**Overhead lift assist for rear drive shafts: product brief**

**Who and why**
- Vehicle plants whose operators carry long, jointed drive shafts from rack to line by hand.
- We want an overhead, hand-guided manipulator that carries the weight. The plant's own fitters will keep it running for years with hand tools and standard spares.
- Volume: 20 a year.

**Load**
- Rated payload 25 kg. Today's shaft weighs 11 kg and is 1.57 m long.
- Its tubes are 44 mm. Two centre bearings stand 436 mm apart, with universal joints 297 and 279 mm from the middle. Beyond these the end tubes hang loose.
- The shaft lies straight in the rack. The line takes it with its end tubes raised 6° and 15°.
- Racks and line leave it free from below. Above the tube, the machine may stand at most 30 mm high.

**Working range**
- Shaft height 1.1 to 1.9 m above the floor.
- Reach 1.5 m at every height, with unlimited turning about the machine's centre.
- 1 m of travel along the line.
- Starting push under 100 N.

**Site**
- Indoors, with a clear floor. Steelwork underside at 3.34 m.
- At most 320 kg on the steelwork, load included.
- Dry shop air at 6.5 bar; no electricity.
- The line can tow the machine and needs an air signal from its zone cams. The line builder fits dog and cams to our machine.

**Safety**
- If air fails, the load stays gripped and at its height. The machine stays put against a 100 N sideways push at the load's middle.
- No single mistake may release the load.
- People work beside it at head height.
- EN 14238 applies.

**Making it**
- We are a machine builder with welding, machining, sheet metal and paint shops, and suppliers for castings, gears, plastics, drives, pneumatics and bearings.

## Design

**What has to be carried, and from where**

The shaft must be held from below, yet the machine hangs from above. So something has to come down beside the shaft and reach in under it, and the load always sits off to one side of whatever carries it. A rope balancer cannot take that moment, so the machine must be rigid down to the gripper. A rigid mast sliding through a trolley would rise 0.8 m above its guide, and the rails leave only about 0.1 m under the steelwork.

I choose a parallelogram arm on a slewing column under a trolley. The two links keep the head upright, so the vertical swivel at the end stays vertical. From it hangs a C-shaped arm whose tip carries the gripper 632 mm to the side.

The links are 940 mm long and swing 30° each way, which gives 940 mm of height. Reach is 940 + 96 + 632 = 1,668 mm with the arm level and 1,542 mm at either end of the lift. An 800 mm link would just give the height, but its reach would fall to 1,421 mm at the ends.

**Carrying the weight with air**

I estimate 84 kg at the link ends: head 11, C-arm 24, gripper 24, load 25. At 0.94 m that asks 775 Nm. The links add about 100 Nm, and hoses and small parts bring it to about 910 Nm.

A counterweight 0.47 m behind the pivot would need nearly 200 kg. That breaks the 320 kg limit, and it cannot change when the load does. An air cylinder can.

Its rear pin sits 130 mm straight below the lower pivot. The cylinder's lever is 130 mm with the arm level and 112 to 113 mm at the ends. The load's lever shrinks by the cosine of 30°, to 0.87, almost the same ratio, so one pressure balances the arm within about 1% over the whole lift. That pressure is 910 / 0.13 = 7,000 N on 7,854 mm², or 8.9 bar loaded and about 6.7 bar empty.

Shop air at 6.5 bar is too low even for the empty arm. At that pressure I would need a 125 mm bore with only about 8% to spare, or a lever near 200 mm and a taller body. I keep a 100 mm ISO 15552 cylinder and add a 2:1 booster with a 3 litre tank. At 11 bar, less 5% for the seals, it gives 1,060 Nm.

The lift uses 130 mm of the 300 mm stroke. A stop tube and two polyurethane buffers inside the cylinder end it. Two regulators set the balance for empty and loaded, and a relay valve feeds the cylinder.

**Keeping the trolley on its rails**

The wheels stand 950 mm apart across the rails and 720 mm along them. With the arm reaching out along the rails, gripper and load pull about the near wheels with 49 × 1.31 = 64 kg·m. Trolley and slewing body hold back only 122 × 0.36 = 44 kg·m, so the far wheels would lift. Each of the four carriers therefore has two eccentric counter rollers, set 0.1 mm under the track. Side rollers run in one track's slot only, so the second track does not fight the first.

The column is 130 × 130 × 5 tube. The overhung arm bends it with about 1.4 kNm, which is about 20 MPa with the arm over a corner; I size it for stiffness. Steel pads behind the channel flanges lead the bolts' pull to the webs.

A tow arm with a hook and a flap is clamped to the rear beam. Its tube is 50 mm high, so at full lift the head passes 66 mm under the flap. If a lift buffer failed there, the stop block between the links would act only about 4° past the end, when the head is over 50 mm higher. Under an 80 mm tube, with 36 mm to spare, the head would strike the flap. Two roller valves at the front beam's ends read the zone cams.

**Three swivels that lock without air**

Slew and drop swivels each hang on two opposed taper roller bearings, 60 and 45 mm bore, set by a lock nut with a tab washer. Both cups sit in one straight bore with spiral circlips as shoulders, so the housing can be bored from its open end after welding. The tool swivel carries less and runs on two sealed angular contact bearings.

Slewing has no end, so air enters through the hollow spindle and a rotary joint. The drop swivel is limited to 274° and the tool swivel to 163°, which keeps the shaft off the body and the C-arm's upright.

Each swivel has a disc and a caliper that a 2,000 N spring applies and air releases. Two linings with friction 0.4 give 1,600 N. At 135 mm radius the slew brake holds 216 Nm; the drop brake holds 154 Nm and the tool brake 130 Nm.

**Holding a shaft that folds**

Two red steel forks straddle the centre bearings, and two acetal guides cradle the middle tube with 0.5 mm play. At each fork a 32 mm cylinder draws a toggle link 2 mm past square, which closes a jaw over the shaft. Past centre, the jaw cannot push the cylinder back, so the grip needs no air. A closed jaw stands at most 15.5 mm above the tube.

The loose end tubes lie on two hinged outriggers, level at the rack and raised to 6° and 15° for the line. Their hinges are 80 mm below the shaft and within 15 mm of its joints lengthwise, so the tubes slide a little in open saddles. A 32 mm cylinder at 8 bar, less a tenth, gives 579 N on a 57 mm lever: 33 Nm.

Release needs two buttons and passes through a seat interlock. A lever under the shaft senses that it is seated.

**The C-arm and its hoses**

The C-arm is 60 × 80 × 3 tube in S355. Its weakest section is the upright at the 32 mm hose entry, where 390 Nm gives about 33 MPa. Foam about 20 mm thick covers the C-arm from its tip to the lower upright, the part that swings at head height with the arm raised. The gripper's hose bundle, 16 mm across, runs inside the tube and through 18 mm grommets in the tool swivel.

**When the air goes**

A dump valve exhausts the supply lines behind the tank if supply fails or the stop is pressed. The stop button is red, because a black one would be slow to find beside the black button next to it. The brakes apply, and lock valves shut the lift, clamps and outriggers. A burst valve sits directly in the cylinder's port. A sequence valve reopens the lift only above 10 bar, when the relay already holds the balance pressure, so the arm does not drop on restart.

**Making twenty a year**

Twenty sets do not pay for moulds or dies. Frames are sawn tube and laser-cut plate, welded, then bored where bearings sit, because welding would pull finished bores out of line. The links' bearings sit in turned, flanged housings screwed to the cheeks. Each seat is 1 mm deeper than its bearing, to take up the welded spacing. Spindles are turned from 42CrMo4, calipers milled from aluminium, guides and saddles milled from acetal, and the valve box folded from 1.5 mm sheet. Cylinders, valves, bearings, track and wheels are bought.

**Assembly and service**

The trolley is built first and rolled into the rails, then the end stops and festoon go in. The slewing body bolts up under the column. Upper and lower links follow, then the head, already mounted on the C-arm at the bench, and the cylinder. Air equipment, padding, gripper, clamps and handlebar come last. Each clamp unbolts, which lays the tool swivel open. A bleed on the lock valve lets the arm down, and the tank has a drain cock.

**Check against the brief**

- Payload 25 kg: lift torque met, 1,060 against about 910 Nm; the whole load path needs a proof-load test.
- Shaft height 1.1 to 1.9 m: met, 1.04 to 1.98 m.
- Reach 1.5 m: met, 1,542 mm to the tool axis at worst, and the shaft's middle can be turned beyond it. Slewing is unlimited.
- Travel 1 m: met, 1,190 mm.
- Steelwork at 3.34 m: met, the ceiling plates of hangers and festoon top out at 3,337 mm.
- Space above the tube, 30 mm: met with the C-arm reaching outward, 15.5 mm with the jaws shut and about 28 mm as they swing open.
- End tubes at 6° and 15°: angles met; the 33 Nm is to be tested with a 25 kg shaft.
- Starting push under 100 N: to be tested. Rolling friction of 2% on 240 kg suggests 47 N. Up or down, 5% friction in the lift cylinder's seals suggests 0.05 × 910 / 0.94 = 48 N.
- Steelwork load 320 kg: my budget was 236 kg with rails and today's shaft. The parts add up to nearer 273 kg, or 287 kg with 25 kg aboard. Expected to be met, though the trolley brake and further foam must come out of the 33 kg left; to be weighed.
- Load held without air: provided by toggles and lock valves; leakage to be tested.
- 100 N push: the slew brake is the weakest of the three, at 216 / 1.90 = 114 N. That falls to 100 N if the linings' friction is 0.35 instead of 0.4, so it is to be tested. Missed along the rails, because the trolley has no brake. A spring brake that shop air releases must grip one track and hold over 100 N; how the line tows the machine with that brake on has to be worked out.
- Release, towing, zone signal and EN 14238: to be tested. That no single mistake releases the load isn't shown yet: each wrong button and each stuck valve has to be traced through the air circuit, and the design gone through against EN 14238 clause by clause.
- People at head height: missed. The gripper has no padding, and with the arm lowered the bare upright, valve box, head and the outer ends of links and lift cylinder come down there. All of these must get foam, whose thickness has to be checked against the 30 mm above the tube and the gaps between the swinging parts.
- Air at 6.5 bar, no electricity: no electricity is met; the air supply is to be tested. One full loaded lift fills 1.02 litres at 8.9 bar. If the booster added nothing meanwhile, the tank would fall from 12 to about 8.6 bar, and the sequence valve would lock the lift at 10 bar, about 60% of the way up. Either the booster's refill rate must be shown to cover this, or the tank must grow from 3 litres to over 1.02 × 9.9 / 2 = 5.05 litres (9.9 bar being absolute).
- Service with hand tools: missed in part. Padding, jaw cushions and brake linings are glued, and pressed bearings need a puller. How to hold the padding, cushions and linings without glue, so that they change with hand tools, has to be worked out; the puller is one that fitters have.
- Standard spares: met for bearings and shaft seals, which are catalogue sizes. Missed for the lift cylinder, as its maker builds in the stop tube and buffers; how the plant gets a spare has to be settled with him. For the brake cylinders and valve blocks, catalogue types have still to be found.
- Running for years: not shown. The buyer has to say how many lifts a day to expect; then bearing life, and fatigue at the welds and the C-arm's hose entry, have to be worked out.

One more weak spot: the tracks must hang to gauge within 2 mm, as the axle bolts clear their walls by only 3 mm.

The model that follows does not yet have the trolley brake, the further foam, or padding, cushions and linings held without glue. All of them hold up its release.

design.py (build123d, millimetres) builds the pieces and their assembly, and ends with product, the parts list, where each made piece names the folder of its shop programs. Part 1 of 4:

FILE: design.py
"""Overhead pneumatic lift assist: trolley, slewing parallelogram arm, padded C-arm and drive shaft gripper."""
from functools import cache, wraps
from math import asin, atan2, cos, degrees, dist, radians, sin, tan
from types import SimpleNamespace as Sizes

from build123d import *


X, Y, Z = Vector(1, 0, 0), Vector(0, 1, 0), Vector(0, 0, 1)
SIDE, END = Plane.XZ.location, Plane.YZ.location  # a plate stood up, with its thickness toward -y or +x
CUT = Mode.SUBTRACT
PITCH = {3: 0.5, 4: 0.7, 5: 0.8, 6: 1, 8: 1.25, 10: 1.5, 12: 1.75, 16: 2}
CLEAR = {3: 3.4, 4: 4.5, 5: 5.5, 6: 6.6, 8: 9, 10: 11, 12: 13.5}
FLATS = {8: 13, 10: 16, 12: 18, 16: 24, 20: 30}
LEAD_IN = 0.6
TIGHT = 0.03  # N7 seats for the bearings' outer rings
SEAT_FIT = 0.02  # a spindle is so much over size (m6) under its fixed cone, and under size (g6) under the cone that the nut sets
S235, S355, C45, CRMO = "mild steel S235", "structural steel S355", "steel C45", "alloy steel 42CrMo4"
ALU, STAINLESS, ACETAL = "aluminium 6061-T6", "stainless steel 304", "acetal (POM)"
YELLOW, RED, GREY, ZINC = "#dcc00a paint", "#c8281a paint", "#c4c4bc paint", "zinc steel"


def polar(r, angle):
    return r * cos(radians(angle)), r * sin(radians(angle))


def slope(a, b):
    return degrees(atan2(b[1] - a[1], b[0] - a[0]))


def swung(point, angle, about=(0, 0)):
    c, s = polar(1, angle)
    return about[0] + point[0] * c - point[1] * s, about[1] + point[0] * s + point[1] * c


def ring(d, count, first=0):
    return [polar(d / 2, first + k * 360 / count) for k in range(count)]


def corners(x, y):
    return [(i * x, j * y) for i in (-1, 1) for j in (-1, 1)]


# ---- Pose and ranges
trolley_angle, lift_angle, drop_angle = 26, 5.4, 216
tool_range = (-135, 28)  # keeps the shaft off the C-arm's upright
drop_range = (-22, 252)  # keeps the raised shaft 30 off the slewing body and the cylinder
lift_swing = 30  # each way from level

# ---- Runway and trolley: x across the rails, y along them
rail = Sizes(x=475, z=3235, w=70, h=90, wall=4, slot=18, ends=(-1630, 570), hangers=(-1400, 320))  # section and length
rail_stop = Sizes(w=61, h=80, t=40, inset=30, bolt=24, buffer=45)
wheel = Sizes(d=80, w=18, gap=2, hub=12)  # short hubs keep the axle bolt's ends 3 off the track's walls
counter = Sizes(d=30, w=14, stud=12, pitch=1.5, length=25, collar=(15, 11), y=26, gap=0.1)  # KRE 30, set by its eccentric to just under the track
side_roller = Sizes(d=16, w=11, stud=6, pitch=1, length=16, collar=None, shank=8, y=61, z=52)  # KR 16, in the slot of one track, so that this alone guides
festoon = Sizes(x=388, z=3295, w=30, h=32, wall=1.5, slot=10, ends=(-1930, -840), anchor=-1890, drop=50, hose=14, clip=3, shares=(2 / 3, 1 / 3))
wheel_z = rail.z + rail.wall + wheel.d / 2
beam = Sizes(w=50, h=80, wall=4, length=1080, y=205, z=3068, cap=6, screws=[(0, -18), (0, 18)])
deck_z = beam.z + beam.h
truck = Sizes(w=40, h=60, wall=2, length=920, gap=46, cap=4, plug=20, sleeve=16, z=deck_z + 30)
carrier = Sizes(t=12, w=100, y=360, sleeve=20, bolts=(-25, 25), rise=wheel_z - truck.z)
bearer = Sizes(h=65, w=42, wall=5, length=550, x=175, bolt_x=199)
truck_x = [x + dx for x, dx in corners(rail.x, (truck.gap + truck.w) / 2)]
carrier_bolts = [s * carrier.y + y for s in (-1, 1) for y in carrier.bolts]
counter_z = rail.z - counter.gap - counter.d / 2 - truck.z
truck_bolts, bearer_bolts = [(x, s * beam.y) for x in truck_x for s in (-1, 1)], corners(bearer.bolt_x, beam.y)
flange_pad = Sizes(w=36, t=8)
column = Sizes(w=130, wall=5, plate=(440, 260), t=12, bolts=corners(bearer.bolt_x, 110), inlet_z=2830, play=0.4)
column_rib = Sizes(half=168, h=65, end=14, t=6, pad=(36, 80), pad_t=8, land=7)
column_top = deck_z + column_rib.h + column_rib.land  # the column passes through its plate and stands between the ribs
flange = Sizes(d=220, t=20, bolts=ring(185, 8, 22.5), spigot=100, head=14, screws=ring(85, 6))
tow = Sizes(x=(60, 720), h=50, wall=2, clamps=(240, rail.x), plate=(44, 90), bolts=corners(13, 31), shim=4, under=6, over=10, flap=(86, 310), flap_at=(692, 230))
tow_z = beam.z - tow.shim - tow.h  # the flap clears the head even where the links' stop block ends the lift
service = Sizes(x=-480, screws=(-20, 20))

# ---- Swivels: z runs from the spindle's shoulder toward its nut
slew = Sizes(d=60, outer=95, width=23, span=96, shoulder=70, sleeve=12, nut=(80, 11), pitch=2, hollow=19, shell=120, z=2700, groove=98.5, circlip=(3, 6.2), washer=1.5, key=(8, 2.5))
drop = Sizes(d=45, outer=75, width=20, span=90, shoulder=55, sleeve=10, nut=(65, 10), pitch=1.5, hollow=24, shell=90, z=-30, groove=78, circlip=(2.5, 5.2), washer=1.25, key=(6, 2.5))
tool = Sizes(d=30, outer=62, width=16, span=42, shoulder=38, sleeve=0, nut=(45, 7), pitch=1.5, hollow=20, shell=84, z=1372, washer=0)
seal_gap = 1  # between a lip seal and its cone; it lies as far under the housing's face, clear of the tab washer
neck = Sizes(d=52, collar=76, collar_t=7, flange=104, t=12, face=-84, spigot=40, bolts=ring(84, 6, 30), screws=ring(66, 8, 22.5))
hub = Sizes(h=54, web=50, cap=96, cap_t=5, screws=ring(73, 6), flange=96, bolts=corners(34, 18), spigot=25)

# ---- Brakes: x runs outward from the disc's rim, z from its middle toward the cylinder
disc = Sizes(t=6, slew_r=150, drop_r=111, tool_r=96, slew_z=2742, drop_z=-53, tool_z=1358, tool_bearing=100)
caliper = Sizes(w=50, x=(-38, 28), z=(-18, 24), throat=5, jaws=(-7.5, 8), tail=(-8, 12), pad_x=-15, bore=28, pins=[(21, -16), (21, 16)], pin=(8, 40), bush=10, screws=corners(18, 18), cylinder=60)
yoke = Sizes(x=15, t=12, z=(-19, 31), spring=10, screws=[(y, z) for y in (-32, 32) for z in (0, 22)])
bracket = Sizes(t=12, gap=52, leg=1)  # a pair carries each yoke
bracket_y = bracket.gap / 2 + bracket.t
bracket_foot = Sizes(t=8, y=(-60, 60), z=(11, 61), screws=[(y, z) for y in (-50, 50) for z in (28, 48)])
float_spring = Sizes(wire=1, outer=11, coils=4, free=16)  # 15 N each
brake_pad = Sizes(d=27, t=4, stroke=1.5, float=0.5)  # the piston has 3.5 more for wear
bumper = Sizes(d=26, h=12, pin=14, inset=13)
drop_stop = Sizes(at=(8, -13), d=25, h=25, stem=20, t=20)  # each buffer takes 20 J in 12 mm, at under 4 kN

# ---- Slewing body, links and head: x along the arm
link = Sizes(length=940, spacing=130, z=2300, w=60, h=80, start=(0, 10), knee=(845, 35), tail=30, nose=25, nose_bevel=30, lug=(770, -120), lug_gap=26, lug_t=15)
link_rise, link_fall = slope(link.start, link.knee), slope(link.knee, (link.length, 0))
lift_stop = Sizes(x=412, size=(60, 56), block=15)  # meets the upper link 4 degrees past either end of the lift, should a buffer fail
cheek = Sizes(gap=120, t=10, back=-92, front=50, nose=80, foot=2105, top=2702, chin=2612, web=5, window=(86, 48), window_at=(-19, 2552))
cheek_y = cheek.gap / 2 + cheek.t
pivot = Sizes(d=25, outer=52, width=15, race=33.6, spigot=58, flange=80, t=7, screw=5, screws=ring(70, 6), boss=40, face=32)  # bearing 6205
trunnion = Sizes(d=20, outer=47, width=14, race=28.6, spigot=52, flange=70, t=6, screw=4, screws=ring(61, 6), boss=32, face=26)  # bearing 6204
boss_y, washer_t = 58, 4
head = Sizes(axis=96, front=153, back=-43, floor=-43, top=174, shoulder=80, face=8, deck=6, decks=(-36, 58))
ram = Sizes(bore=100, barrel=106, cap=114, rear=105, cap_t=35, front=523, nose=562, rod=25, bolts=corners(44.5, 44.5), foot=12, eye=77, piston=(-443, -395))  # ISO 15552
lift_buffer = Sizes(d=70, bore=30, h=48)  # the piston meets them square: 2.2 MPa with the loaded arm let down
burst_valve_h = 28
ram_z = link.z - link.spacing
rod_pin = swung(link.lug, lift_angle, (0, link.spacing))
ram_length = dist((0, 0), rod_pin)
ram_ends = [dist((0, 0), swung(link.lug, s * lift_swing, (0, link.spacing))) for s in (-1, 1)]
guard = Sizes(t=1.5, r=2, w=42, legs=[(42, 70), (24, -70), (42, -45), (30, 65), (52, 0)], screws=(12, 28), at=(794, -32))
height_valve = Sizes(at=(700, 22), screws=(-14, 14))
air = Sizes(t=6, booster=(-63, 2543), knob=(8, -11), booster_screws=[(-14, -28), (24, -28)], tank=(-61, 2325), tank_screws=[(0, -120), (0, 120)], filter=(-201, 2314), filter_screws=[(-15, 12), (15, 12)], tank_axis=(-9, 92), dump_z=2252, relay_z=2345, junction_z=2460, relay_screws=(-22, 22))

# ---- C-arm: x from the drop axis toward the tool
arm = Sizes(w=60, h=80, wall=3, knee=(0, 1400), heel=(98, 1274), reach=632, tip=50, flange_t=20, cap=4, seat=(92, 60, 30), hose_z=1845, hose_hole=22, hose_entry=32)
bundle = Sizes(d=16, way=18, twin=10, station=12)  # sleeves: one 6 mm tube ringed by seven of 4 mm; two of 4 mm; five of 4 mm
head_at = polar(link.length, lift_angle)
arm_top = link.z + head_at[1] + drop.z + neck.face
knee_angle = -slope(arm.knee, arm.heel)
seat_z = arm.heel[1] + arm.h / 2 + arm.seat[2]
padding = Sizes(h=126, w=100, top=1810, tip=76, edge=12)
box = Sizes(w=120, h=196, deep=66.5, t=1.5, r=1.5, z=2047, posts=corners(49, 83), bar=(16, 6), strap=5, bolt=35, regulators=[(-24, 40), (24, 40)], logic=(0, -22), glands=(-22, 22), loop=(78, -28), hole=22)

# ---- Gripper: x along the beam from its middle, y away from the operator
grip = Sizes(z=1502, hub=(191, 128), length=512, w=50, h=40, wall=3, cap=4)
post = Sizes(x=65, w=100, wall=5, foot=-182, cap=6, webs=(-124, -84), web=6, screws=[(x, z) for x in (-36, 36) for z in (-20, 0, 20)], screws_z=-148, manifold=(-14, 34))
shaft = Sizes(d=44, z=98, over_outrigger=78, ends=(305, 486))
clamp = Sizes(x=218, fork=(72, 98, 15), slot=34, mouth=(52, 20), pad=10, pad_back=34, feet=(-24, 24), screws=(-9, 9), pivot=(50, 34), tail=(76, 34), slider=(78, -2), stroke=40, hub=34, prong=8, gap=52, cheek=4, wall_y=162, wall=8, cushion=6, squeeze=1.5)
slide_strip = Sizes(w=48, y=(26, 100), t=1.5, screws=[(-17, 93), (17, 93)])
clamp_feet = [(s * clamp.x + x, 0) for s in (-1, 1) for x in clamp.feet]  # each clamp unbolts, which lays the tool swivel open
guide = Sizes(x=(-169, 136), t=25, w=80, h=96, play=0.5, screws=(-12, 12))
outrigger = Sizes(hinge=(282, 18), angles=(6, 15), lengths=(250, 406), w=25, wall=3, root=36, block=20, lug=(132, -68), anchor_z=-46, grips=(149, 208), stubs=(170, 318), ear=6, gap=18, eye=17)
tilt = Sizes(open=180, stroke=25, bore=32, rod=12, piston=40, face=102, cap=38, ports=(26, 94), collar=(-46, 6), stops=[(0, -14), (0, 14)], screws=(40, 30))  # fully out as drawn; in, the stop screws hold the outrigger level
tilt_pins = [swung(outrigger.lug, a, outrigger.hinge) for a in outrigger.angles]
tilt_anchors = [(x - (tilt.open ** 2 - (z - outrigger.anchor_z) ** 2) ** 0.5, outrigger.anchor_z) for x, z in tilt_pins]
loop_grip = Sizes(span=78, drop=32, d=8, r=12)
rest = Sizes(block=(14, 50, 12), screws=(-17, 17), plate=(70, 80, 6), saddle_x=26, saddle_t=24, pins=(-29, 29), pin=(12, 64), horns=(76, 72))
handle = Sizes(at=(61, -220, -92), tilt=28, d=22, wall=2, half=193, r=50, leg=166, grip=110, boxes=(-137, 137), box_s=108, back=-38, buttons=(32, 0, -32), screws=(-35, 35), arm_x=55, arm_t=12, face=-232, inlet=(13, 24), ties=(-88, 96))
stem = Sizes(t=12, half=22, split=1, cap=16, screws=(-16.5, 16.5))
dial = Sizes(at=[(28, -58), (82, -58)], screws=(-44, -70), t=2)
sensor = Sizes(pivot=(41, 64), valve_x=0, reach=98, w=15, pressed=3, overtravel=1.5)  # the seated shaft holds the plunger pressed in
lock_valves = (-128, 84)
pin_d, clevis_w = 10, 20
tongue_t = 8  # plate that swings freely in a clevis's 10 slot
tilt_strokes = [tilt.open - dist(anchor, swung(outrigger.lug, 0, outrigger.hinge)) for anchor in tilt_anchors]
stop_arm_angle = 180 - drop_angle - sum(drop_range) / 2  # in mid-swing the stop arm points away from the caliper
bumper_angle = degrees(asin((bracket_y + bumper.d / 2) / (disc.tool_r - bumper.inset)))  # from the caliper's middle, when a bumper meets its bracket
tool_bumpers = [polar(disc.tool_r - bumper.inset, disc.tool_bearing - drop_angle + end + s * bumper_angle) for end, s in zip(tool_range, (-1, 1))]

# ======== Features. Each acts on the open BuildPart, and enters stock, holes and threads on the piece's card.
pieces, cards = {}, []


def carded(name, entry, build):
    cards.append(Sizes(name=name, holes=[], threads=[], **entry))
    part = build()
    part.card = cards.pop()
    pieces[name] = {**entry, "threads": part.card.threads} if "grams" in entry and part.card.threads else entry
    return part


def piece(**entry):
    def named(make):
        folder = make.__name__.removeprefix("make_")
        facts = entry if "bought" in entry else {"folder": folder, **entry}
        return cache(wraps(make)(lambda: carded(folder.replace("_", " ").capitalize(), facts, make)))
    return named


def made(material, finish=YELLOW):
    return piece(material=material, finish=finish)


def bought(name, grams, finish=ZINC, material="steel", **more):
    return piece(bought=name, grams=grams, finish=finish, material=material, **more)


def outline(points, r=0):
    """A polygon with corners of radius r; a point's third number is a radius of its own."""
    with BuildSketch() as sketch:
        turning = sum(a[0] * b[1] - a[1] * b[0] for a, b in zip(points, points[1:] + points[:1]))
        Polygon(*[p[:2] for p in points[::1 if turning > 0 else -1]], align=None)
        for p in points:
            if radius := (p[2] if len(p) > 2 else r):
                fillet(sketch.vertices().sort_by_distance((*p[:2], 0))[0], radius)
    return sketch.sketch


def oblong(w, h, r=0, at=(0, 0)):
    return outline([(at[0] + i * w / 2, at[1] + j * h / 2) for i, j in ((-1, -1), (1, -1), (1, 1), (-1, 1))], r)


def block(x, y, z, r=0, mode=Mode.ADD):
    extrude(Pos(0, 0, z[0]) * oblong(x[1] - x[0], y[1] - y[0], r, (sum(x) / 2, sum(y) / 2)), z[1] - z[0], mode=mode)


def boss(at, way, d, length, mode=Mode.ADD):
    with BuildSketch(Plane(at, z_dir=way)) as sketch:
        Circle(d / 2)
    extrude(sketch.sketch, length, mode=mode)


def hexagon(at, way, flats, length, mode=Mode.ADD):
    with BuildSketch(Plane(at, z_dir=way)) as sketch:
        RegularPolygon(flats / 2, 6, major_radius=False)
    extrude(sketch.sketch, length, mode=mode)


def spin(points, r=0, mode=Mode.ADD, place=Location()):
    """Revolves (radius, z) points about the place's z."""
    revolve(place * SIDE * outline(points, r), Axis.Z.located(place), mode=mode)


def stepped(steps, side):
    """The (radius, z) line of (diameter, from, to) steps, with a lead-in on each standing edge; side 1 is outside, -1 a bore."""
    line = []
    for k, (d, z0, z1) in enumerate(steps):
        falls = [side * (d - steps[j][0]) / 2 if 0 <= j < len(steps) else LEAD_IN for j in (k - 1, k + 1)]
        c0, c1 = (min(max(fall, 0), LEAD_IN) for fall in falls)
        line += [(d / 2 - side * c0, z0), (d / 2, z0 + c0), (d / 2, z1 - c1), (d / 2 - side * c1, z1)]
    return [p for k, p in enumerate(line) if not k or dist(p, line[k - 1]) > 1e-6]


def turned(outside, inside=()):
    cards[-1].outside, cards[-1].inside = outside, inside
    spin(stepped(outside, 1) + (stepped(inside, -1)[::-1] or [(0, outside[-1][2]), (0, outside[0][1])]))


def tube(w, h, wall, x0, x1, bevels=(0, 0)):
    """Rectangular hollow section along x, sawn square or at a bevel."""
    cards[-1].stock = Sizes(section={"type": "box", "w": w, "h": h, "wall": wall, "r": 2 * wall}, ends=(x0, x1), bevels=bevels)
    extrude(Pos(x0 - h, 0, 0) * END * oblong(w, h, 2 * wall), x1 - x0 + 2 * h)
    extrude(Pos(x0 - h, 0, 0) * END * oblong(w - 2 * wall, h - 2 * wall, wall), x1 - x0 + 2 * h, mode=CUT)
    for x, bevel, keep in zip((x0, x1), bevels, (Keep.TOP, Keep.BOTTOM)):
        split(bisect_by=Plane((x, 0, 0), z_dir=(1, 0, -tan(radians(bevel)))), keep=keep)


def channel(length, h, w, wall):
    """Channel along x, with its web on z = 0."""
    cards[-1].stock = Sizes(section={"type": "channel", "w": h, "h": w, "wall": wall}, ends=(-length / 2, length / 2), bevels=(0, 0))
    extrude(END * oblong(h, w, at=(0, w / 2)), length / 2, both=True)
    extrude(END * oblong(h - 2 * wall, w, at=(0, w / 2 + wall)), length / 2, both=True, mode=CUT)


def flat_bar(length, w, h):
    cards[-1].stock = Sizes(section={"type": "rect", "w": w, "h": h}, ends=(-length / 2, length / 2), bevels=(0, 0))
    extrude(END * oblong(w, h), length / 2, both=True)


def thread(at, way, d, length, pitch=None, male=True):
    cards[-1].threads.append({"male": male, "d": d, "pitch": pitch or PITCH[d], "from": tuple(Vector(at)), "to": tuple(Vector(at) + way * length)})


def holes(spots, way, d, depth, kind="plain"):
    """kind: plain, or a fit that is reamed or bored to H7."""
    for at in spots:
        boss(Vector(at), way, d, depth, CUT)
        cards[-1].holes.append(Sizes(at=tuple(Vector(at)), way=tuple(way), d=d, depth=depth, kind=kind))


def tapped(spots, way, d, depth, blind=False, pitch=None):
    pitch = pitch or PITCH[d]
    for at in spots:
        boss(Vector(at), way, d, depth, CUT)
        if blind:
            core, floor = (d - pitch) / 2, depth + 2 * pitch
            spin([(0, 0), (core, 0), (core, floor), (0, floor + 0.6 * core)], mode=CUT, place=Plane(Vector(at), z_dir=way).location)
        thread(at, way, d, depth, pitch, male=False)
        cards[-1].holes.append(Sizes(at=tuple(Vector(at)), way=tuple(way), d=d, depth=depth, kind="tapped", pitch=pitch, blind=blind))


def fitting(at, way, hose):
    """A push-in fitting on a bought unit; its mouth is 14 from the face."""
    hexagon(Vector(at) - way * 3, way, hose + 6, 9)
    boss(Vector(at), way, hose + 4, 14)


def level(spots, z):
    return [(x, y, z) for x, y in spots]


def around(centre, spots):
    return [(centre[0] + x, centre[1] + y) for x, y in spots]


# ======== Standard parts
def screw(name, d, length, standard="ISO4762"):
    def build():
        with BuildPart() as p:
            boss((0, 0, 0), -Z, d, length)
            if standard == "ISO4017":
                hexagon((0, 0, 0), Z, FLATS[d], {8: 5.3, 10: 6.4, 12: 7.5, 16: 10}[d])
            elif standard == "ISO4026":
                hexagon((0, 0, 0), -Z, d / 2, 0.6 * d, CUT)
            elif standard == "ISO7380":
                spin([(0, 0), (0.95 * d, 0), (0.86 * d, 0.22 * d), (0.4 * d, 0.55 * d), (0, 0.55 * d)])
                hexagon((0, 0, 0.55 * d), -Z, 0.6 * d, 0.33 * d, CUT)
            else:
                head_d, key = {3: (5.5, 2.5), 4: (7, 3), 5: (8.5, 4), 6: (10, 5), 8: (13, 6), 10: (16, 8), 12: (18, 10)}[d]
                boss((0, 0, 0), Z, head_d, d)
                hexagon((0, 0, d), -Z, key, 0.55 * d, CUT)
        return p.part
    return carded(name, {"bought": f"{standard} M{d}x{length}", "finish": ZINC}, build)


def lock_nut(name, d):
    def build():
        h = {8: 6.8, 10: 8.4, 12: 10.8, 16: 14.8}[d]
        with BuildPart() as p:
            hexagon((0, 0, 0), Z, FLATS[d], h)
            boss((0, 0, h), Z, 0.87 * FLATS[d], 0.3 * d)
            boss((0, 0, 0), Z, d, 2 * d, CUT)
        return p.part
    return carded(name, {"bought": f"ISO7040 M{d}"}, build)


def thin_nut(name, d, pitch, flats, h, kind="thin nut"):
    def build():
        with BuildPart() as p:
            hexagon((0, 0, 0), Z, flats, h)
            tapped([(0, 0, 0)], Z, d, h, pitch=pitch)
        return p.part
    grams = round((0.866 * flats ** 2 - 0.785 * d ** 2) * h * 0.00785)
    return carded(name, {"bought": f"{kind} M{d} x {pitch}, {flats} across flats", "grams": grams, "finish": ZINC, "material": "steel"}, build)


def shoulder_screw(name, length, d=pin_d):
    m, threaded, head_d, head_h, key = {8: (6, 11, 13, 5.5, 4), 10: (8, 13, 16, 7, 5)}[d]

    def build():
        with BuildPart() as p:
            turned([(m, -length - threaded, -length), (d - 0.04, -length, 0), (head_d, 0, head_h)])
            hexagon((0, 0, head_h), -Z, key, key - 1, CUT)
            thread((0, 0, -length), -Z, m, threaded)
        return p.part
    grams = round((25 + length) * 0.006 * d * d)
    return carded(name, {"bought": f"shoulder screw ISO 7379 {d} x {length}, M{m}, hardened and ground", "grams": grams, "finish": ZINC, "material": "steel"}, build)


def ball_bearing(name, number, s):
    """Inner and outer ring."""
    def race(bore, outside):
        with BuildPart() as p:
            boss((0, 0, 0), Z, outside, s.width)
            boss((0, 0, 0), Z, bore, s.width, CUT)
        return p.part
    entry = {"bought": f"BEARING {number}"}
    return carded(f"{name} inner ring", entry, lambda: race(s.d, s.race)), carded(f"{name} outer ring", {**entry, "finish": "blackened steel"}, lambda: race(s.race + 0.4, s.outer))


# ======== Runway
@bought("enclosed track 70 x 90 x 4, 2200 long, drilled for end stops", 19500, "#8e1c10 paint")
def make_rail():
    with BuildPart() as p:
        start, length = Pos(0, rail.ends[1], rail.h / 2) * SIDE, rail.ends[1] - rail.ends[0]
        extrude(start * oblong(rail.w, rail.h, rail.wall), length)
        extrude(start * oblong(rail.w - 2 * rail.wall, rail.h - 2 * rail.wall), length, mode=CUT)
        block((-rail.slot / 2, rail.slot / 2), rail.ends, (0, rail.wall), mode=CUT)
        holes([(-rail.w / 2, y, rail.h / 2 + rail_stop.bolt) for y in (rail.ends[0] + rail_stop.inset, rail.ends[1] - rail_stop.inset)], X, CLEAR[10], rail.w)
    return p.part


@bought("track hanger clamp for 70 x 90 track, with ceiling plate", 1100)
def make_rail_hanger():
    with BuildPart() as p:
        extrude(SIDE * oblong(rail.w + 10, rail.h + 10, 9, (0, rail.h / 2)), 25, both=True)
        block((-70, 70), (-30, 30), (rail.h + 4, rail.h + 12), 6)
        extrude(SIDE * oblong(rail.w, rail.h, rail.wall, (0, rail.h / 2)), 25, both=True, mode=CUT)
        block((-25, 25), (-25, 25), (-5, 0), mode=CUT)  # the counter rollers pass between its lips
        holes([(x, 0, rail.h + 12) for x in (-55, 55)], -Z, CLEAR[12], 8)
    return p.part


@made(ALU, "aluminium")
def make_rail_stop():
    with BuildPart() as p:
        flat_bar(rail_stop.w, rail_stop.h, rail_stop.t)
        holes([(-rail_stop.w / 2, rail_stop.bolt, 0)], X, CLEAR[10], rail_stop.w)
        tapped([(0, 0, rail_stop.t / 2)], -Z, 10, 31, blind=True)
    return p.part


@bought("rubber buffer 50 x 45 with M10 x 28 stud", 150, "black rubber", "rubber")
def make_rail_buffer():
    with BuildPart() as p:
        turned([(10, -28, 0), (50, 0, rail_stop.buffer)])
        thread((0, 0, 0), -Z, 10, 28)
    return p.part


FESTOON = "hose festoon: C-track 30 x 32 with ceiling plates, end stops, G1/2 supply coupling and two carriers"


@bought(FESTOON, 1700)
def make_festoon_track():
    with BuildPart() as p:
        w, (front, rear) = festoon.w / 2, festoon.ends
        block((-w, w), festoon.ends, (0, festoon.h))
        block((festoon.wall - w, w - festoon.wall), (front + 6, rear - 6), (festoon.wall, festoon.h - festoon.wall), mode=CUT)
        block((-festoon.slot / 2, festoon.slot / 2), (festoon.anchor, rear - 6), (0, festoon.wall), mode=CUT)
        block((-w, w), (festoon.anchor - 18, festoon.anchor - 14), (-festoon.drop - 18, 0))
        hexagon((0, festoon.anchor - 18, -festoon.drop), -Y, 24, 22)
        fitting((0, festoon.anchor - 14, -festoon.drop), Y, festoon.hose)
        for y in (front + 150, rear - 150):
            block((-w, w), (y - 20, y + 20), (festoon.h, festoon.h + 6))
            block((-40, 40), (y - 20, y + 20), (festoon.h + 6, festoon.h + 10), 4)
            holes([(x, y, festoon.h + 6) for x in (-28, 28)], Z, CLEAR[8], 4)
    return p.part


@bought(FESTOON, 110)
def make_hose_carrier():
    with BuildPart() as p:
        extrude(END * outline([(-28, 22), (-28, -6), (-12, -festoon.drop), (12, -festoon.drop), (28, -6), (28, 22)], 4), 2, both=True)
        for y in (-16, 16):
            boss((-12, y, festoon.wall + 12.05), X, 24, 24)
        boss((0, -12, -festoon.drop), Y, festoon.hose + 10, 24)
        boss((0, -20, -festoon.drop), Y, festoon.hose + 1, 40, CUT)
    return p.part


@bought("rubber-lined hose clip 15, with a tab for M8", 30)
def make_hose_clip():  # tows the festoon from the truck's end
    reach = rail.x - (truck.gap + truck.w) / 2 - festoon.x
    with BuildPart() as p:
        block((-reach, 10), (-9, 9), (-festoon.clip, 0), 2)
        boss((-reach, -9, -11), Y, festoon.hose + 8, 18)
        boss((-reach, -9, -11), Y, festoon.hose + 1, 18, CUT)
        holes([(0, 0)], -Z, CLEAR[8], festoon.clip)
    return p.part


# ======== Trolley
TRACK_WHEEL = "polyamide track wheel 80 on a sealed ball bearing"


@bought(TRACK_WHEEL, 120, "white plastic", "PA6")
def make_wheel():
    with BuildPart() as p:
        turned([(wheel.d, wheel.gap, wheel.gap + wheel.w)], [(22.1, wheel.gap, wheel.hub), (32, wheel.hub, wheel.gap + wheel.w)])
    return p.part


@bought(TRACK_WHEEL, 30)
def make_wheel_hub():
    with BuildPart() as p:
        turned([(28, 0, wheel.gap - 0.1), (22, wheel.gap - 0.1, wheel.hub)], [(10.1, 0, wheel.hub)])
    return p.part


def cam_follower(name, kind, s, grams):
    """Stud and running ring; z = 0 is the face that they stand on."""
    race, side = s.d / 2 + 2, 0.75 * s.d

    def stud():
        with BuildPart() as p:
            boss((0, 0, 0), -Z, s.stud, s.length)
            if s.collar:  # drawn centred, in the middle of its setting range
                boss((0, 0, 0), -Z, *s.collar)
            boss((0, 0, 0), Z, race, s.w + 1.2)
            for z in (0, s.w + 0.7):
                boss((0, 0, z), Z, side, 0.5)
            hexagon((0, 0, s.w + 1.2), -Z, max(s.stud / 2, 4), 4, CUT)
            thread((0, 0, -s.length), Z, s.stud, s.length - (s.collar[1] if s.collar else s.shank), s.pitch)
        return p.part

    def running_ring():
        with BuildPart() as p:
            turned([(s.d, 0.6, s.w + 0.6)], [(race + 0.06, 0.6, s.w + 0.6)])
        return p.part
    entry = {"bought": kind, "grams": grams / 2, "finish": "steel", "material": "steel"}
    return carded(f"{name} stud", entry, stud), carded(f"{name} roller", entry, running_ring)


@made(S355)
def make_wheel_carrier():
    half, ledge, top = carrier.w / 2, side_roller.y + 9, carrier.rise + 25
    with BuildPart() as p:
        extrude(outline([(-42, -18), (42, -18), (ledge, side_roller.z - 26), (ledge, side_roller.z, 2), (half, side_roller.z, 2), (half, top), (-half, top), (-half, 55)], 12), carrier.t)
        holes([(x, 0) for x in carrier.bolts], Z, CLEAR[12], carrier.t)
        holes([(-counter.y, counter_z), (counter.y, counter_z)], Z, counter.collar[0], carrier.t, "reamed")
        holes([(0, carrier.rise)], Z, 10.1, carrier.t)
        holes([(side_roller.y, side_roller.z, carrier.t / 2)], -Y, side_roller.stud, side_roller.shank, "reamed")  # for the plain shank of the KR 16
        tapped([(side_roller.y, side_roller.z - side_roller.shank, carrier.t / 2)], -Y, side_roller.stud, side_roller.length - side_roller.shank + 2, blind=True)
    return p.part


@made(S235, ZINC)
def make_carrier_spacer():
    length = (truck.gap - carrier.t) / 2
    with BuildPart() as p:
        turned([(24, 0, length)], [(CLEAR[12], 0, length)])
    return p.part


def cross_beam():
    channel(beam.length, beam.h, beam.w, beam.wall)
    holes([(x, beam.h / 2, beam.w / 2) for x, y in truck_bolts + bearer_bolts if y > 0], -Y, CLEAR[10], beam.wall)


@made(S355)
def make_front_beam():
    with BuildPart() as p:
        cross_beam()
    return p.part


@made(S355)
def make_rear_beam():
    with BuildPart() as p:
        cross_beam()
        tapped([(service.x + x, -beam.h / 2, beam.w / 2) for x in service.screws], Y, 4, beam.wall)
    return p.part


@made(S235)
def make_beam_rib():  # carries the tow clamp across the open channel
    with BuildPart() as p:
        extrude(oblong(beam.w - beam.wall, beam.h - 2 * beam.wall, 3, (-beam.wall / 2, 0)), beam.cap)
    return p.part


@made(S235)
def make_beam_cap():
    with BuildPart() as p:
        extrude(oblong(beam.w, beam.h, 2), beam.cap)
        tapped(beam.screws, Z, 5, beam.cap)
    return p.part


@made(S355)
def make_truck_tube():
    with BuildPart() as p:
        tube(truck.w, truck.h, truck.wall, -truck.length / 2, truck.length / 2)
        holes([(x, -truck.w / 2, 0) for x in carrier_bolts], Y, carrier.sleeve, truck.w)
        holes([(x, 0, truck.h / 2) for x in (-beam.y, beam.y)], -Z, truck.sleeve, truck.h)
        holes([(s * (truck.length - truck.plug) / 2, 0, -truck.h / 2) for s in (-1, 1)], Z, CLEAR[8], truck.wall)
    return p.part


@made(S235)
def make_carrier_sleeve():  # keeps the bolt from crushing the tube
    with BuildPart() as p:
        turned([(carrier.sleeve - 0.1, 0, truck.w)], [(CLEAR[12], 0, truck.w)])
    return p.part


@made(S235)
def make_truck_sleeve():
    with BuildPart() as p:
        turned([(truck.sleeve - 0.1, 0, truck.h)])
        holes([(0, 0, truck.h)], -Z, CLEAR[10], truck.h)
    return p.part


@made(S235)
def make_truck_plate():
    with BuildPart() as p:
        extrude(oblong(2 * truck.w + truck.gap + 6, truck.h + 6, 6), truck.cap)
        holes([(0, 14)], Z, 9, truck.cap)
    return p.part


@made(S235)
def make_truck_plug():
    w, h = truck.w - 2 * truck.wall - 12, truck.h / 2  # room for a weld on three sides
    with BuildPart() as p:
        extrude(oblong(w, h, 4, (0, h / 2)), truck.plug)
        tapped([(0, 0, truck.plug / 2)], Y, 8, 16, blind=True)
    return p.part


@made(S355)
def make_bearer():
    with BuildPart() as p:
        channel(bearer.length, bearer.h, bearer.w, bearer.wall)
        holes([(y, -bearer.h / 2, x - bearer.x) for x, y in column.bolts if x > 0], Y, CLEAR[12], bearer.wall)
        holes([(y, -bearer.h / 2, x - bearer.x) for x, y in bearer_bolts if x > 0], Y, CLEAR[10], bearer.wall)
    return p.part


@made(S355)
def make_bearer_pad():  # spreads a column bolt's pull along the flange, close to the web
    with BuildPart() as p:
        extrude(oblong(*column_rib.pad, 4), column_rib.pad_t)
        holes([(0, 0)], Z, CLEAR[12], column_rib.pad_t)
    return p.part


@made(S355)
def make_flange_pad():  # backs a channel's flange at each truck and bearer bolt, and leads the pull to the web
    with BuildPart() as p:
        extrude(oblong(flange_pad.w, flange_pad.w, 4), flange_pad.t)
        holes([(0, 0)], Z, CLEAR[10], flange_pad.t)
    return p.part


@made(S355)
def make_column_rib():  # on top of the plate, lapped on the column's side and welded all round
    with BuildPart() as p:
        side = [(column_rib.half, 0, 0), (column_rib.half, column_rib.end), (column.w / 2, column_rib.h)]
        extrude(outline(side + [(-x, *others) for x, *others in side[::-1]], 6), column_rib.t)
    return p.part


@made(S355)
def make_column_plate():
    with BuildPart() as p:
        extrude(oblong(*column.plate, 15), column.t)
        holes(column.bolts, Z, CLEAR[12], column.t)
        extrude(oblong(column.w + column.play, column.w + column.play, 2 * column.wall), column.t, mode=CUT)
    return p.part


column_foot = disc.slew_z + disc.t / 2 + flange.t


@made(S355)
def make_column():  # its open top is the hand hole; the sawn edges are deburred 0.3
    with BuildPart() as p:
        tube(column.w, column.w, column.wall, 0, column_top - column_foot)
        tapped([(column.inlet_z - column_foot, 0, column.w / 2)], -Z, 16, column.wall, pitch=1.5)
    return p.part


@made(S355)
def make_column_flange():
    with BuildPart() as p:
        boss((0, 0, 0), Z, flange.d, flange.t)
        holes([(0, 0)], Z, flange.spigot + 0.6, flange.t)
        holes(flange.bolts, Z, CLEAR[12], flange.t)
    return p.part


@made(S235)
def make_tow_beam():
    with BuildPart() as p:
        tube(beam.w, tow.h, tow.wall, 0, tow.x[1] - tow.x[0])
    return p.part


@made(S235)
def make_tow_hook():
    with BuildPart() as p:
        extrude(outline([(-80, 10), (-40, 10), (-15, 45), (45, 72, 40), (120, 78, 40), (160, 16), (272, 16), (272, 96), (-22, 108), (-62, 70), (-80, 70)], 4), 6)
    return p.part


@made(S235)
def make_tow_flap():
    with BuildPart() as p:
        extrude(oblong(*tow.flap, 6), 4)
    return p.part


@made(S235)
def make_tow_strap():
    with BuildPart() as p:
        extrude(oblong(*tow.plate, 4), tow.under)
        holes(tow.bolts, Z, CLEAR[8], tow.under)
    return p.part


@made(S235, ZINC)
def make_tow_shim():
    with BuildPart() as p:
        extrude(oblong(*tow.plate, 4), tow.shim)
        holes(tow.bolts, Z, CLEAR[8], tow.shim)
    return p.part


@made(S235)
def make_tow_clamp():
    with BuildPart() as p:
        extrude(oblong(*tow.plate, 4), tow.over)
        tapped(tow.bolts, Z, 8, tow.over)
    return p.part


@bought("air service unit G3/8: lockable shut-off valve and 40 um filter, on its bracket", 750, "aluminium", "aluminium")
def make_service_unit():
    with BuildPart() as p:
        block((-30, 30), (-20, 24), (-3, 0), 3)
        block((-30, 30), (21, 24), (-70, 0))
        block((-70, 50), (24, 68), (-72, -28), 6)
        spin([(0, -165), (19, -165, 12), (19, -72), (0, -72)], place=Pos(-42, 46, 0))
        boss((22, 46, -72), -Z, 30, 22)
        fitting((-70, 46, -50), -X, 12)
        fitting((50, 46, -50), X, 14)
        holes([(x, 0, 0) for x in service.screws], -Z, CLEAR[4], 3)
    return p.part


@bought("3/2 roller valve G1/8, zone signal", 180, "aluminium", "aluminium")
def make_zone_valve():
    with BuildPart() as p:
        block((-18, 18), (-30, 34), (0, 24), 3)
        block((-5, 5), (-9, 9), (24, 36))
        boss((0, -6, 38), Y, 18, 12)
        for x in (-6, 6):
            fitting((x, -30, 12), -Y, 4)
        holes(beam.screws, Z, CLEAR[5], 24)
    return p.part


@bought("bulkhead elbow M16 x 1.5 for 12 mm hose", 70, "chrome", "brass")
def make_column_elbow():
    with BuildPart() as p:
        boss((0, 0, 0), -Z, 16, 14)
        hexagon((0, 0, 0), Z, 22, 8)
        block((-10, 10), (-10, 10), (8, 32), 4)
        boss((0, 0, 21), X, 18, 34)
        thread((0, 0, 0), -Z, 16, 14, 1.5)
    return p.part


# ======== Swivels
def spindle_end(s):
    return s.span + s.sleeve + s.nut[1] + (5 if s.washer else 3)


def journal(s):
    """A spindle's steps from its shoulder on: tight seat, sliding seat, relief and the nut's thread."""
    run_out, end = s.span + s.sleeve + (-2 if s.washer else 1), spindle_end(s)
    thread((0, 0, end), -Z, s.d, end - run_out, s.pitch)
    return [(s.d + SEAT_FIT, 0, s.width), (s.d - SEAT_FIT, s.width, run_out - 5), (s.d - 2 * s.pitch, run_out - 5, run_out), (s.d, run_out, end)]


def keyway(s):
    """Through the thread, for the inner tab of the MB lock washer."""
    (w, depth), start, end = s.key, s.span + s.sleeve - 1, spindle_end(s)
    cards[-1].keyway = Sizes(w=w, depth=depth, r=s.d / 2, start=start, end=end)
    boss((s.d / 2 - depth, 0, start), X, w, depth + 1, CUT)
    block((s.d / 2 - depth, s.d / 2 + 1), (-w / 2, w / 2), (start, end), mode=CUT)


def bearing_seats(s, z0, z1):
    turned([(s.shell, z0, z1)], [(s.outer - TIGHT, z0, s.width), (s.outer - 8, s.width, s.span - s.width), (s.outer - TIGHT, s.span - s.width, z1)])


def bearing_bore(s):
    """One bore for both cups, so that it can be finished from the open end of the weldment; two circlips in DIN 472 grooves are their shoulders."""
    z0, z1, t = -s.sleeve, s.span + s.sleeve, s.circlip[0]
    turned([(s.shell, z0, z1)], [(s.outer - TIGHT, z0, z1)])
    cards[-1].grooves = [(s.groove, s.width - 0.15, s.width + t), (s.groove, s.span - s.width - t, s.span - s.width + 0.15)]
    for d, low, high in cards[-1].grooves:
        boss((0, 0, low), Z, d, high - low, CUT)


def circlip(s):
    """A spiral ring has no lugs: its bore is the bearing's abutment diameter, clear of the roller cage."""
    t, w = s.circlip
    with BuildPart() as p:
        boss((0, 0, 0), Z, s.groove, t)
        boss((0, 0, 0), Z, s.groove - 2 * w, t, CUT)
        block((0, s.groove), (-w / 2, w / 2), (0, t), mode=CUT)
    return p.part


def tab_washer(s):
    """Drawn with one outer tab bent into the nut's slot, as it is once the bearings are set."""
    (w, depth), r = s.key, s.nut[0] / 2
    with BuildPart() as p:
        boss((0, 0, 0), Z, 2 * r - 6, s.washer)
        for k in range(1, 13):
            extrude(Rot(0, 0, k * 360 / 13) * oblong(7, 4.6, at=(r - 1, 0)), s.washer)
        block((r - 5, r - 2), (-2.3, 2.3), (0, s.washer))
        block((r - 2.3, r - 2.3 + s.washer), (-2.3, 2.3), (0, 7))
        boss((0, 0, 0), Z, s.d + 0.2, s.washer, CUT)
        block((s.d / 2 - depth + 0.3, s.d / 2 + 1), (0.15 - w / 2, w / 2 - 0.15), (0, s.washer))
    return p.part


def bearing_ring(s, inner):
    """One half of an opposed bearing; the inner ring's back face is on z = 0."""
    wide, narrow = s.outer / 2 - 3, s.outer / 2 - 7
    with BuildPart() as p:
        if inner:
            spin([(s.d / 2, 0, 1), (wide, 0), (narrow, s.width - 1), (s.d / 2, s.width - 1)])
        else:
            spin([(wide - 0.1, 1), (s.outer / 2, 1), (s.outer / 2, s.width, 1), (narrow - 0.1, s.width)])
    return p.part


def lip_seal(s):
    inner, outer, w = s.shoulder / 2, s.outer / 2, s.sleeve - 2
    with BuildPart() as p:
        spin([(outer, 0), (outer, w), (inner + 1, w), (inner, 3), (inner, 2), (inner + 3, 1), (inner + 3, w - 2), (outer - 2, w - 2), (outer - 2, 0)])
    return p.part


def slotted_nut(s):
    with BuildPart() as p:
        turned([(s.nut[0] - 6, 0, 2), (s.nut[0], 2, s.nut[1])])
        for x, y in ring(s.nut[0], 4):
            block((x - 2.5, x + 2.5), (y - 2.5, y + 2.5), (0, s.nut[1]), mode=CUT)
        tapped([(0, 0, 0)], Z, s.d, s.nut[1], pitch=s.pitch)
    return p.part


def swivel_parts(name, s, bearing, grams, nut):
    """The bought parts of one swivel: cone, cup, nut and, where the load hangs on the nut, circlip, lip seal and tab washer."""
    steel = {"finish": "steel", "material": "steel"}
    return Sizes(
        cone=carded(f"{name} cone", {"bought": bearing, "grams": 0.65 * grams, **steel}, lambda: bearing_ring(s, True)),
        cup=carded(f"{name} cup", {"bought": bearing, "grams": 0.35 * grams, **steel}, lambda: bearing_ring(s, False)),
        nut=carded(f"{name} nut", {"bought": "prevailing-torque " * (not s.washer) + f"bearing lock nut, size {nut[0]}, M{s.d} x {s.pitch}", "grams": nut[1], **steel}, lambda: slotted_nut(s)),
        washer=s.washer and carded(f"{name} tab washer", {"bought": f"tab washer DIN 5406 MB {s.d // 5}", "grams": s.d // 3, **steel}, lambda: tab_washer(s)),
        circlip=s.washer and carded(f"{name} circlip", {"bought": f"two-turn spiral circlip without lugs, {s.outer} x {s.circlip[0]}, for a DIN 472 groove", "grams": s.outer // 3, "finish": "blackened steel", "material": "spring steel", "flexible": True}, lambda: circlip(s)),
        seal=s.sleeve and carded(f"{name} seal", {"bought": f"lip seal {s.shoulder} x {s.outer} x {s.sleeve - 2} NBR", "grams": s.outer // 3, "finish": "black rubber", "material": "rubber NBR"}, lambda: lip_seal(s)))


slew_head = slew.z - (disc.slew_z - disc.t / 2)
slew_end = spindle_end(slew)


@made(CRMO, "steel")
def make_slew_spindle():
    top = slew_head - flange.head
    with BuildPart() as p:
        turned([(flange.spigot, top, slew_head), (slew.shoulder - 0.04, slew_head, 0), *journal(slew)], [(slew.hollow, top, slew_end - 16), (15.3, slew_end - 16, slew_end)])
        keyway(slew)
        holes(level(flange.screws, top), Z, CLEAR[8], flange.head)
        tapped([(0, 0, slew_end)], -Z, 16.66, 16, pitch=1.337)  # G3/8
        tapped([(0, 0, top)], Z, 20.96, 16, pitch=1.814)  # G1/2
    return p.part


@bought("push-in fitting G1/2 for 12 mm hose, with sealing ring", 45, "chrome", "brass")
def make_spindle_fitting():
    with BuildPart() as p:
        turned([(20.96, -10, 0), (19, 0, 20)])
        hexagon((0, 0, 0), Z, 24, 8)
        boss((0, 0, -10), Z, 11, 30, CUT)
        thread((0, 0, 0), -Z, 20.96, 10, 1.814)
    return p.part


@made(S355)
def make_spindle_flange():
    with BuildPart() as p:
        boss((0, 0, 0), Z, flange.d, flange.t)
        holes([(0, 0)], Z, slew.shoulder, flange.t, "bored")
        tapped(flange.bolts, Z, 12, flange.t)
        tapped(flange.screws, Z, 8, flange.t)
    return p.part


@made(S355)
def make_slew_housing():
    with BuildPart() as p:
        bearing_bore(slew)
    return p.part


@made(C45, "steel")
def make_slew_sleeve():
    with BuildPart() as p:
        turned([(slew.shoulder, 0, slew.sleeve)], [(slew.d + 0.1, 0, slew.sleeve)])
    return p.part


ROTARY_JOINT = "rotary air joint G3/8, single passage"
rotary_port = 52


@bought(ROTARY_JOINT, 90)
def make_rotary_stem():
    with BuildPart() as p:
        turned([(16.66, -12, 0), (18, 0, 44)])
        hexagon((0, 0, 0), Z, 24, 10)
        boss((0, 0, -12), Z, 9, 56, CUT)
        thread((0, 0, 0), -Z, 16.66, 12, 1.337)
    return p.part


@bought(ROTARY_JOINT, 160, "aluminium", "aluminium")
def make_rotary_body():
    with BuildPart() as p:
        turned([(42, 10.1, 64)])
        fitting((-21, 0, rotary_port), -X, 12)
        boss((0, 0, 10), Z, 18.1, 48, CUT)
        boss((0, 0, rotary_port), -X, 9, 35, CUT)
    return p.part


@made(CRMO)
def make_drop_spindle():
    seat = disc.drop_z - disc.t / 2 - drop.z
    with BuildPart() as p:
        steps = [(neck.spigot - 0.05, neck.face - 4, neck.face), (neck.flange, neck.face, neck.face + neck.t), (neck.d, neck.face + neck.t, seat - neck.collar_t), (neck.collar, seat - neck.collar_t, seat), (drop.shoulder, seat, 0), *journal(drop)]
        turned(steps, [(drop.hollow, steps[0][1], steps[-1][2])])
        keyway(drop)
        holes(level(neck.bolts, neck.face), Z, CLEAR[8], neck.t)
        tapped(level(neck.screws, seat), -Z, 5, neck.collar_t)
    return p.part


@made(S355)
def make_drop_housing():
    with BuildPart() as p:
        bearing_bore(drop)
    return p.part


@made(C45, "steel")
def make_drop_sleeve():
    with BuildPart() as p:
        turned([(drop.shoulder, 0, drop.sleeve)], [(drop.d + 0.1, 0, drop.sleeve)])
    return p.part


@made(CRMO, "steel")
def make_tool_spindle():
    face, seat = seat_z - tool.z, disc.tool_z - disc.t / 2 - tool.z
    with BuildPart() as p:
        steps = [(hub.spigot - 0.1, face - 5, face), (hub.flange, face, seat), (tool.shoulder, seat, 0), *journal(tool)]
        turned(steps, [(tool.hollow, steps[0][1], steps[-1][2])])
        holes(level(hub.bolts, face), Z, CLEAR[8], seat - face)
    return p.part


@made(S355)
def make_tool_housing():
    with BuildPart() as p:
        bearing_seats(tool, 0, hub.h)
        tapped(level(hub.screws, hub.h), -Z, 5, 9, blind=True)
    return p.part


@made(S235)
def make_hub_cap():
    with BuildPart() as p:
        boss((0, 0, 0), Z, hub.cap, hub.cap_t)
        holes(hub.screws, Z, CLEAR[5], hub.cap_t)
        holes([(0, 0)], Z, box.hole, hub.cap_t)  # hose way
    return p.part


# ======== Brakes
@made(STAINLESS, "stainless steel")
def make_slew_disc():
    with BuildPart() as p:
        boss((0, 0, 0), Z, 2 * disc.slew_r, disc.t)
        holes([(0, 0)], Z, flange.spigot + 0.4, disc.t)
        holes(flange.bolts, Z, CLEAR[12], disc.t)
    return p.part


@made(STAINLESS, "stainless steel")
def make_drop_disc():
    with BuildPart() as p:
        boss((0, 0, 0), Z, 2 * disc.drop_r, disc.t)
        holes([(0, 0)], Z, drop.shoulder + 0.4, disc.t)
        holes(neck.screws, Z, CLEAR[5], disc.t)
        holes(ring(122, 8, stop_arm_angle)[1:], Z, 36, disc.t)  # lightening holes
    return p.part


@made(STAINLESS, "stainless steel")
def make_stop_arm():  # under the drop disc, from its hub outward; each flank meets a buffer square
    dead, middle = 180 - (drop_range[1] - drop_range[0]) / 2, disc.drop_r + drop_stop.at[0]
    inner, outer = (swung((middle + s * (drop_stop.d / 2 + 2), bracket_y + drop_stop.h), -dead) for s in (-1, 1))
    with BuildPart() as p:
        side = [(neck.collar / 2 + 4, -drop_stop.stem / 2), (disc.drop_r - 12, -drop_stop.stem / 2, 10), inner, outer]
        extrude(outline(side + [(x, -y, *r) for x, y, *r in side[::-1]], 1), drop_stop.t)
    return p.part


@bought("polyurethane buffer 25 x 25, 80 Shore A, on a steel base with M6 x 10 stud", 25, "black rubber", "rubber")
def make_drop_buffer():
    with BuildPart() as p:
        turned([(6, -10, 0), (drop_stop.d, 0, drop_stop.h)])
        thread((0, 0, 0), -Z, 6, 10)
    return p.part


@made(STAINLESS, "stainless steel")
def make_tool_disc():
    with BuildPart() as p:
        boss((0, 0, 0), Z, 2 * disc.tool_r, disc.t)
        holes([(0, 0)], Z, tool.shoulder + 0.4, disc.t)
        holes(hub.bolts, Z, CLEAR[8], disc.t)
        holes(tool_bumpers, Z, bumper.pin + 0.1, disc.t)
    return p.part


@made(ALU, "aluminium")
def make_caliper():
    (x0, x1), (z0, z1), (fixed, moving), (low, high), middle = caliper.x, caliper.z, caliper.jaws, caliper.tail, caliper.w / 2
    with BuildPart() as p:
        tail = [(2, z0), (12, low, 6.5), (x1, low), (x1, high), (9, high, 6.5), (9, z1)]
        extrude(outline([(x0, z0), *tail, (x0, z1, 0), (x0, moving), (caliper.throat, moving, 6.5), (caliper.throat, fixed, 6.5), (x0, fixed)], 1), caliper.w)
        holes([(caliper.pad_x, z1, middle)], -Y, caliper.bore, z1 - moving + 2)
        holes([(x, high, middle + y) for x, y in caliper.pins], -Y, caliper.bush, high - low, "reamed")
        tapped([(caliper.pad_x + x, z1, middle + y) for x, y in caliper.screws], -Y, 5, 11.5, blind=True)
    return p.part


@bought("wrapped PTFE-lined bush 8 x 10 x 20", 4, "bronze", "bronze")
def make_caliper_bush():
    length = caliper.tail[1] - caliper.tail[0]
    with BuildPart() as p:
        boss((0, 0, 0), Z, caliper.bush + 0.04, length)
        boss((0, 0, 0), Z, caliper.pin[0] + 0.04, length, CUT)
    return p.part


@made("spring steel", "steel")
def make_caliper_spring():
    with BuildPart() as p:
        boss((0, 0, 0), Z, float_spring.outer, yoke.spring)
        boss((0, 0, 0), Z, float_spring.outer - 2 * float_spring.wire, yoke.spring, CUT)
    return p.part


@made(S355, ZINC)
def make_caliper_yoke():  # holds both ends of the caliper's guide pins
    (low, high), floor, roof = yoke.z, caliper.tail[0], caliper.tail[1] + yoke.spring
    with BuildPart() as p:
        block((-bracket_y, bracket_y), yoke.z, (0, yoke.t), 3)
        block((-bracket.gap / 2, bracket.gap / 2), (floor, roof), (0, yoke.t), 1, CUT)
        holes(yoke.screws, Z, CLEAR[6], yoke.t)
        holes([(y, high, x - yoke.x) for x, y in caliper.pins], -Y, caliper.pin[0], high - roof, "reamed")
        tapped([(y, floor, x - yoke.x) for x, y in caliper.pins], -Y, 6, floor - low)
    return p.part


def brake_bracket(root, low, high, foot=yoke.z[0]):
    """Reaches from its root round the disc's rim; the yoke is screwed to its outer edge."""
    extrude(outline([(bracket.leg, foot), (yoke.x, foot), (yoke.x, max(low + 20, yoke.z[1] + 4)), (root, high, 0), (root, low, 0), (bracket.leg, low)], 3), bracket.t)
    for z in sorted({z for _, z in yoke.screws}):
        tapped([(yoke.x, z, bracket.t / 2)], -X, 6, yoke.x - bracket.leg, blind=z > low)


@made(S355)
def make_caliper_bracket():
    with BuildPart() as p:
        brake_bracket(-cheek.back - disc.slew_r, disc.slew_z - cheek.top - cheek.t + 2, 70)
    return p.part


@made(S355, ZINC)
def make_head_bracket():
    with BuildPart() as p:
        brake_bracket(head.front + bracket_foot.t - head.axis - disc.drop_r, bracket_foot.z[0] + 4, bracket_foot.z[1] - 9, drop_stop.at[1] - 10)
        tapped([drop_stop.at], Z, 6, bracket.t)
    return p.part


@made(S355, ZINC)
def make_bracket_foot():
    with BuildPart() as p:
        block(bracket_foot.y, bracket_foot.z, (0, bracket_foot.t), 4)
        holes(bracket_foot.screws, Z, CLEAR[8], bracket_foot.t)
    return p.part


@made(S355)
def make_hub_bracket():  # its outer face takes the tool swivel's bumper
    with BuildPart() as p:
        brake_bracket(hub.web - disc.tool_r, disc.t / 2 + 2, grip.z + post.webs[1] + post.web - disc.tool_z)
    return p.part


# 2000 N on two linings of friction 0.4 hold 216 N m at the slew, 154 at the drop swivel and 130 at the tool.
BRAKE_CYLINDER = "spring brake cylinder, tandem 40 x 5, applied by its 2000 N spring, released by air from 10 bar"


@bought(BRAKE_CYLINDER, 380, "aluminium", "aluminium")
def make_brake_cylinder():  # drawn released
    with BuildPart() as p:
        extrude(oblong(caliper.w, caliper.w, 5), caliper.cylinder)
        fitting((0, 0, caliper.cylinder), Z, 6)
        boss((0, 0, 0), Z, 12.1, 14, CUT)
        boss((0, 0, 14), Z, 40, 15, CUT)
        holes(caliper.screws, Z, CLEAR[5], caliper.cylinder)
    return p.part


@bought(BRAKE_CYLINDER, 110, "steel")
def make_brake_piston():
    face = caliper.jaws[1] - caliper.z[1]
    with BuildPart() as p:
        turned([(caliper.bore - 0.2, face, face + 12), (12, face + 12, 19), (39.9, 19, 29)])
    return p.part

@bought("moulded brake lining 27 x 4, friction 0.4", 4, "#4a3524 plastic", "bakelite")
def make_brake_pad():
    with BuildPart() as p:
        turned([(brake_pad.d, 0, brake_pad.t)])
    return p.part


@made(STAINLESS, "stainless steel")
def make_stop_pin():
    with BuildPart() as p:
        turned([(bumper.pin + 3, -bumper.h - 3, -bumper.h), (bumper.pin, -bumper.h, disc.t)])
    return p.part


@made("rubber NR", "black rubber")
def make_swivel_bumper():  # on top of the tool disc, stretched over the pin's head
    with BuildPart() as p:
        boss((0, 0, 0), Z, bumper.d, bumper.h)
        holes([(0, 0)], Z, bumper.pin - 0.5, bumper.h)
    return p.part


# ======== Slewing body, with heights from the lower pivot
def pivot_seat(s, height):
    holes([(0, height)], Z, s.spigot, cheek.t, "bored")
    tapped(around((0, height), s.screws), Z, s.screw, cheek.t)


def from_pivot(points):
    return [(x, z - link.z, *r) for x, z, *r in points]


air_screws = around(air.booster, air.booster_screws) + around(air.tank, air.tank_screws)


@made(S355)
def make_body_cheek():
    with BuildPart() as p:
        extrude(outline(from_pivot([(cheek.back, cheek.foot), (cheek.front, cheek.foot), (cheek.front, cheek.chin - 40), (cheek.nose, cheek.chin), (cheek.nose, cheek.top, 0), (cheek.back, cheek.top, 0)]), 8), cheek.t)
        pivot_seat(pivot, 0)
        pivot_seat(pivot, link.spacing)
        pivot_seat(trunnion, -link.spacing)
        tapped(from_pivot(air_screws), Z, 6, cheek.t)
        extrude(oblong(*cheek.window, 12, *from_pivot([cheek.window_at])), cheek.t, mode=CUT)  # for the rotary joint's spanner and hose
    return p.part


@made(S355)
def make_body_roof():
    with BuildPart() as p:
        block((cheek.back, cheek.nose), (-cheek_y, cheek_y), (0, cheek.t), 2)
        holes([(0, 0)], Z, slew.shell + 0.4, cheek.t)
    return p.part


@made(S355)
def make_body_back():
    with BuildPart() as p:
        block((-cheek.gap / 2, cheek.gap / 2), (cheek.foot + 10 - link.z, cheek.top - link.z), (0, cheek.web))
        holes([(0, slew.z - slew_end - rotary_port - link.z)], Z, box.hole, cheek.web)  # hose way
        tapped([(y, z - link.z) for y in air.relay_screws for z in (air.dump_z, air.relay_z, air.junction_z)], Z, 5, cheek.web)
    return p.part


@made(S355)
def make_body_front():
    with BuildPart() as p:
        block((-cheek.gap / 2, cheek.gap / 2), (cheek.chin + 4 - cheek.top, 0), (0, cheek.web))
    return p.part


@made(ALU, "aluminium")
def make_air_plate():
    with BuildPart() as p:
        extrude(outline([(-80, -108), (-43, -108), (-43, 174), (10, 174), (10, 280), (-92, 280), (-92, 190), (-80, 170), (-80, 36), (-224, 36), (-224, 12), (-80, 2)], 4), air.t)
        holes(from_pivot(air_screws), Z, CLEAR[6], air.t)
        tapped(from_pivot(around(air.filter, air.filter_screws)), Z, 4, air.t)
    return p.part


BOOSTER = "air pressure booster 2:1, 63 bore, to 12 bar, with check valves and two gauges"


@bought(BOOSTER, 2900, "aluminium", "aluminium")
def make_booster():
    with BuildPart() as p:
        block((-39, 39), (-38, 38), (0, 76), 4)
        boss((-96, 0, 40), X, 68, 232)
        for x in (-102, 130):
            extrude(Pos(x, 0, 40) * END * oblong(74, 74, 8), 12)
        for y, z in corners(30, 30):
            boss((-104, y, 40 + z), X, 6, 66)
            boss((38, y, 40 + z), X, 6, 106)
        for x in (-8, 22):
            boss((x, 20, 76), Z, 28, 14)
            boss((x, 20, 90), -Z, 24, 1.5, CUT)
        boss((-52, -32, 80), Y, 20, 62)  # exhaust silencer
        boss((15, 38, 40), Y, 16, 20)
        block((5, 25), (56, 76), (30, 50), 4)
        fitting((25, 66, 40), X, 10)
        fitting((-9, -38, 64), -Y, 10)
        tapped([(*air.knob, 76)], -Z, 8, 16)
        holes(air.booster_screws, Z, CLEAR[6], 76)
    return p.part


@bought(BOOSTER, 30, "black plastic", "ABS")
def make_booster_knob():
    with BuildPart() as p:
        turned([(8, -12, 0), (30, 0, 26)])
        thread((0, 0, 0), -Z, 8, 12)
        for x, y in ring(33, 8):
            boss((x, y, 6), Z, 7, 20, CUT)
    return p.part


tank_outlet = (cheek.back - 28 - air.tank[0], air.dump_z - air.tank[1], 18)
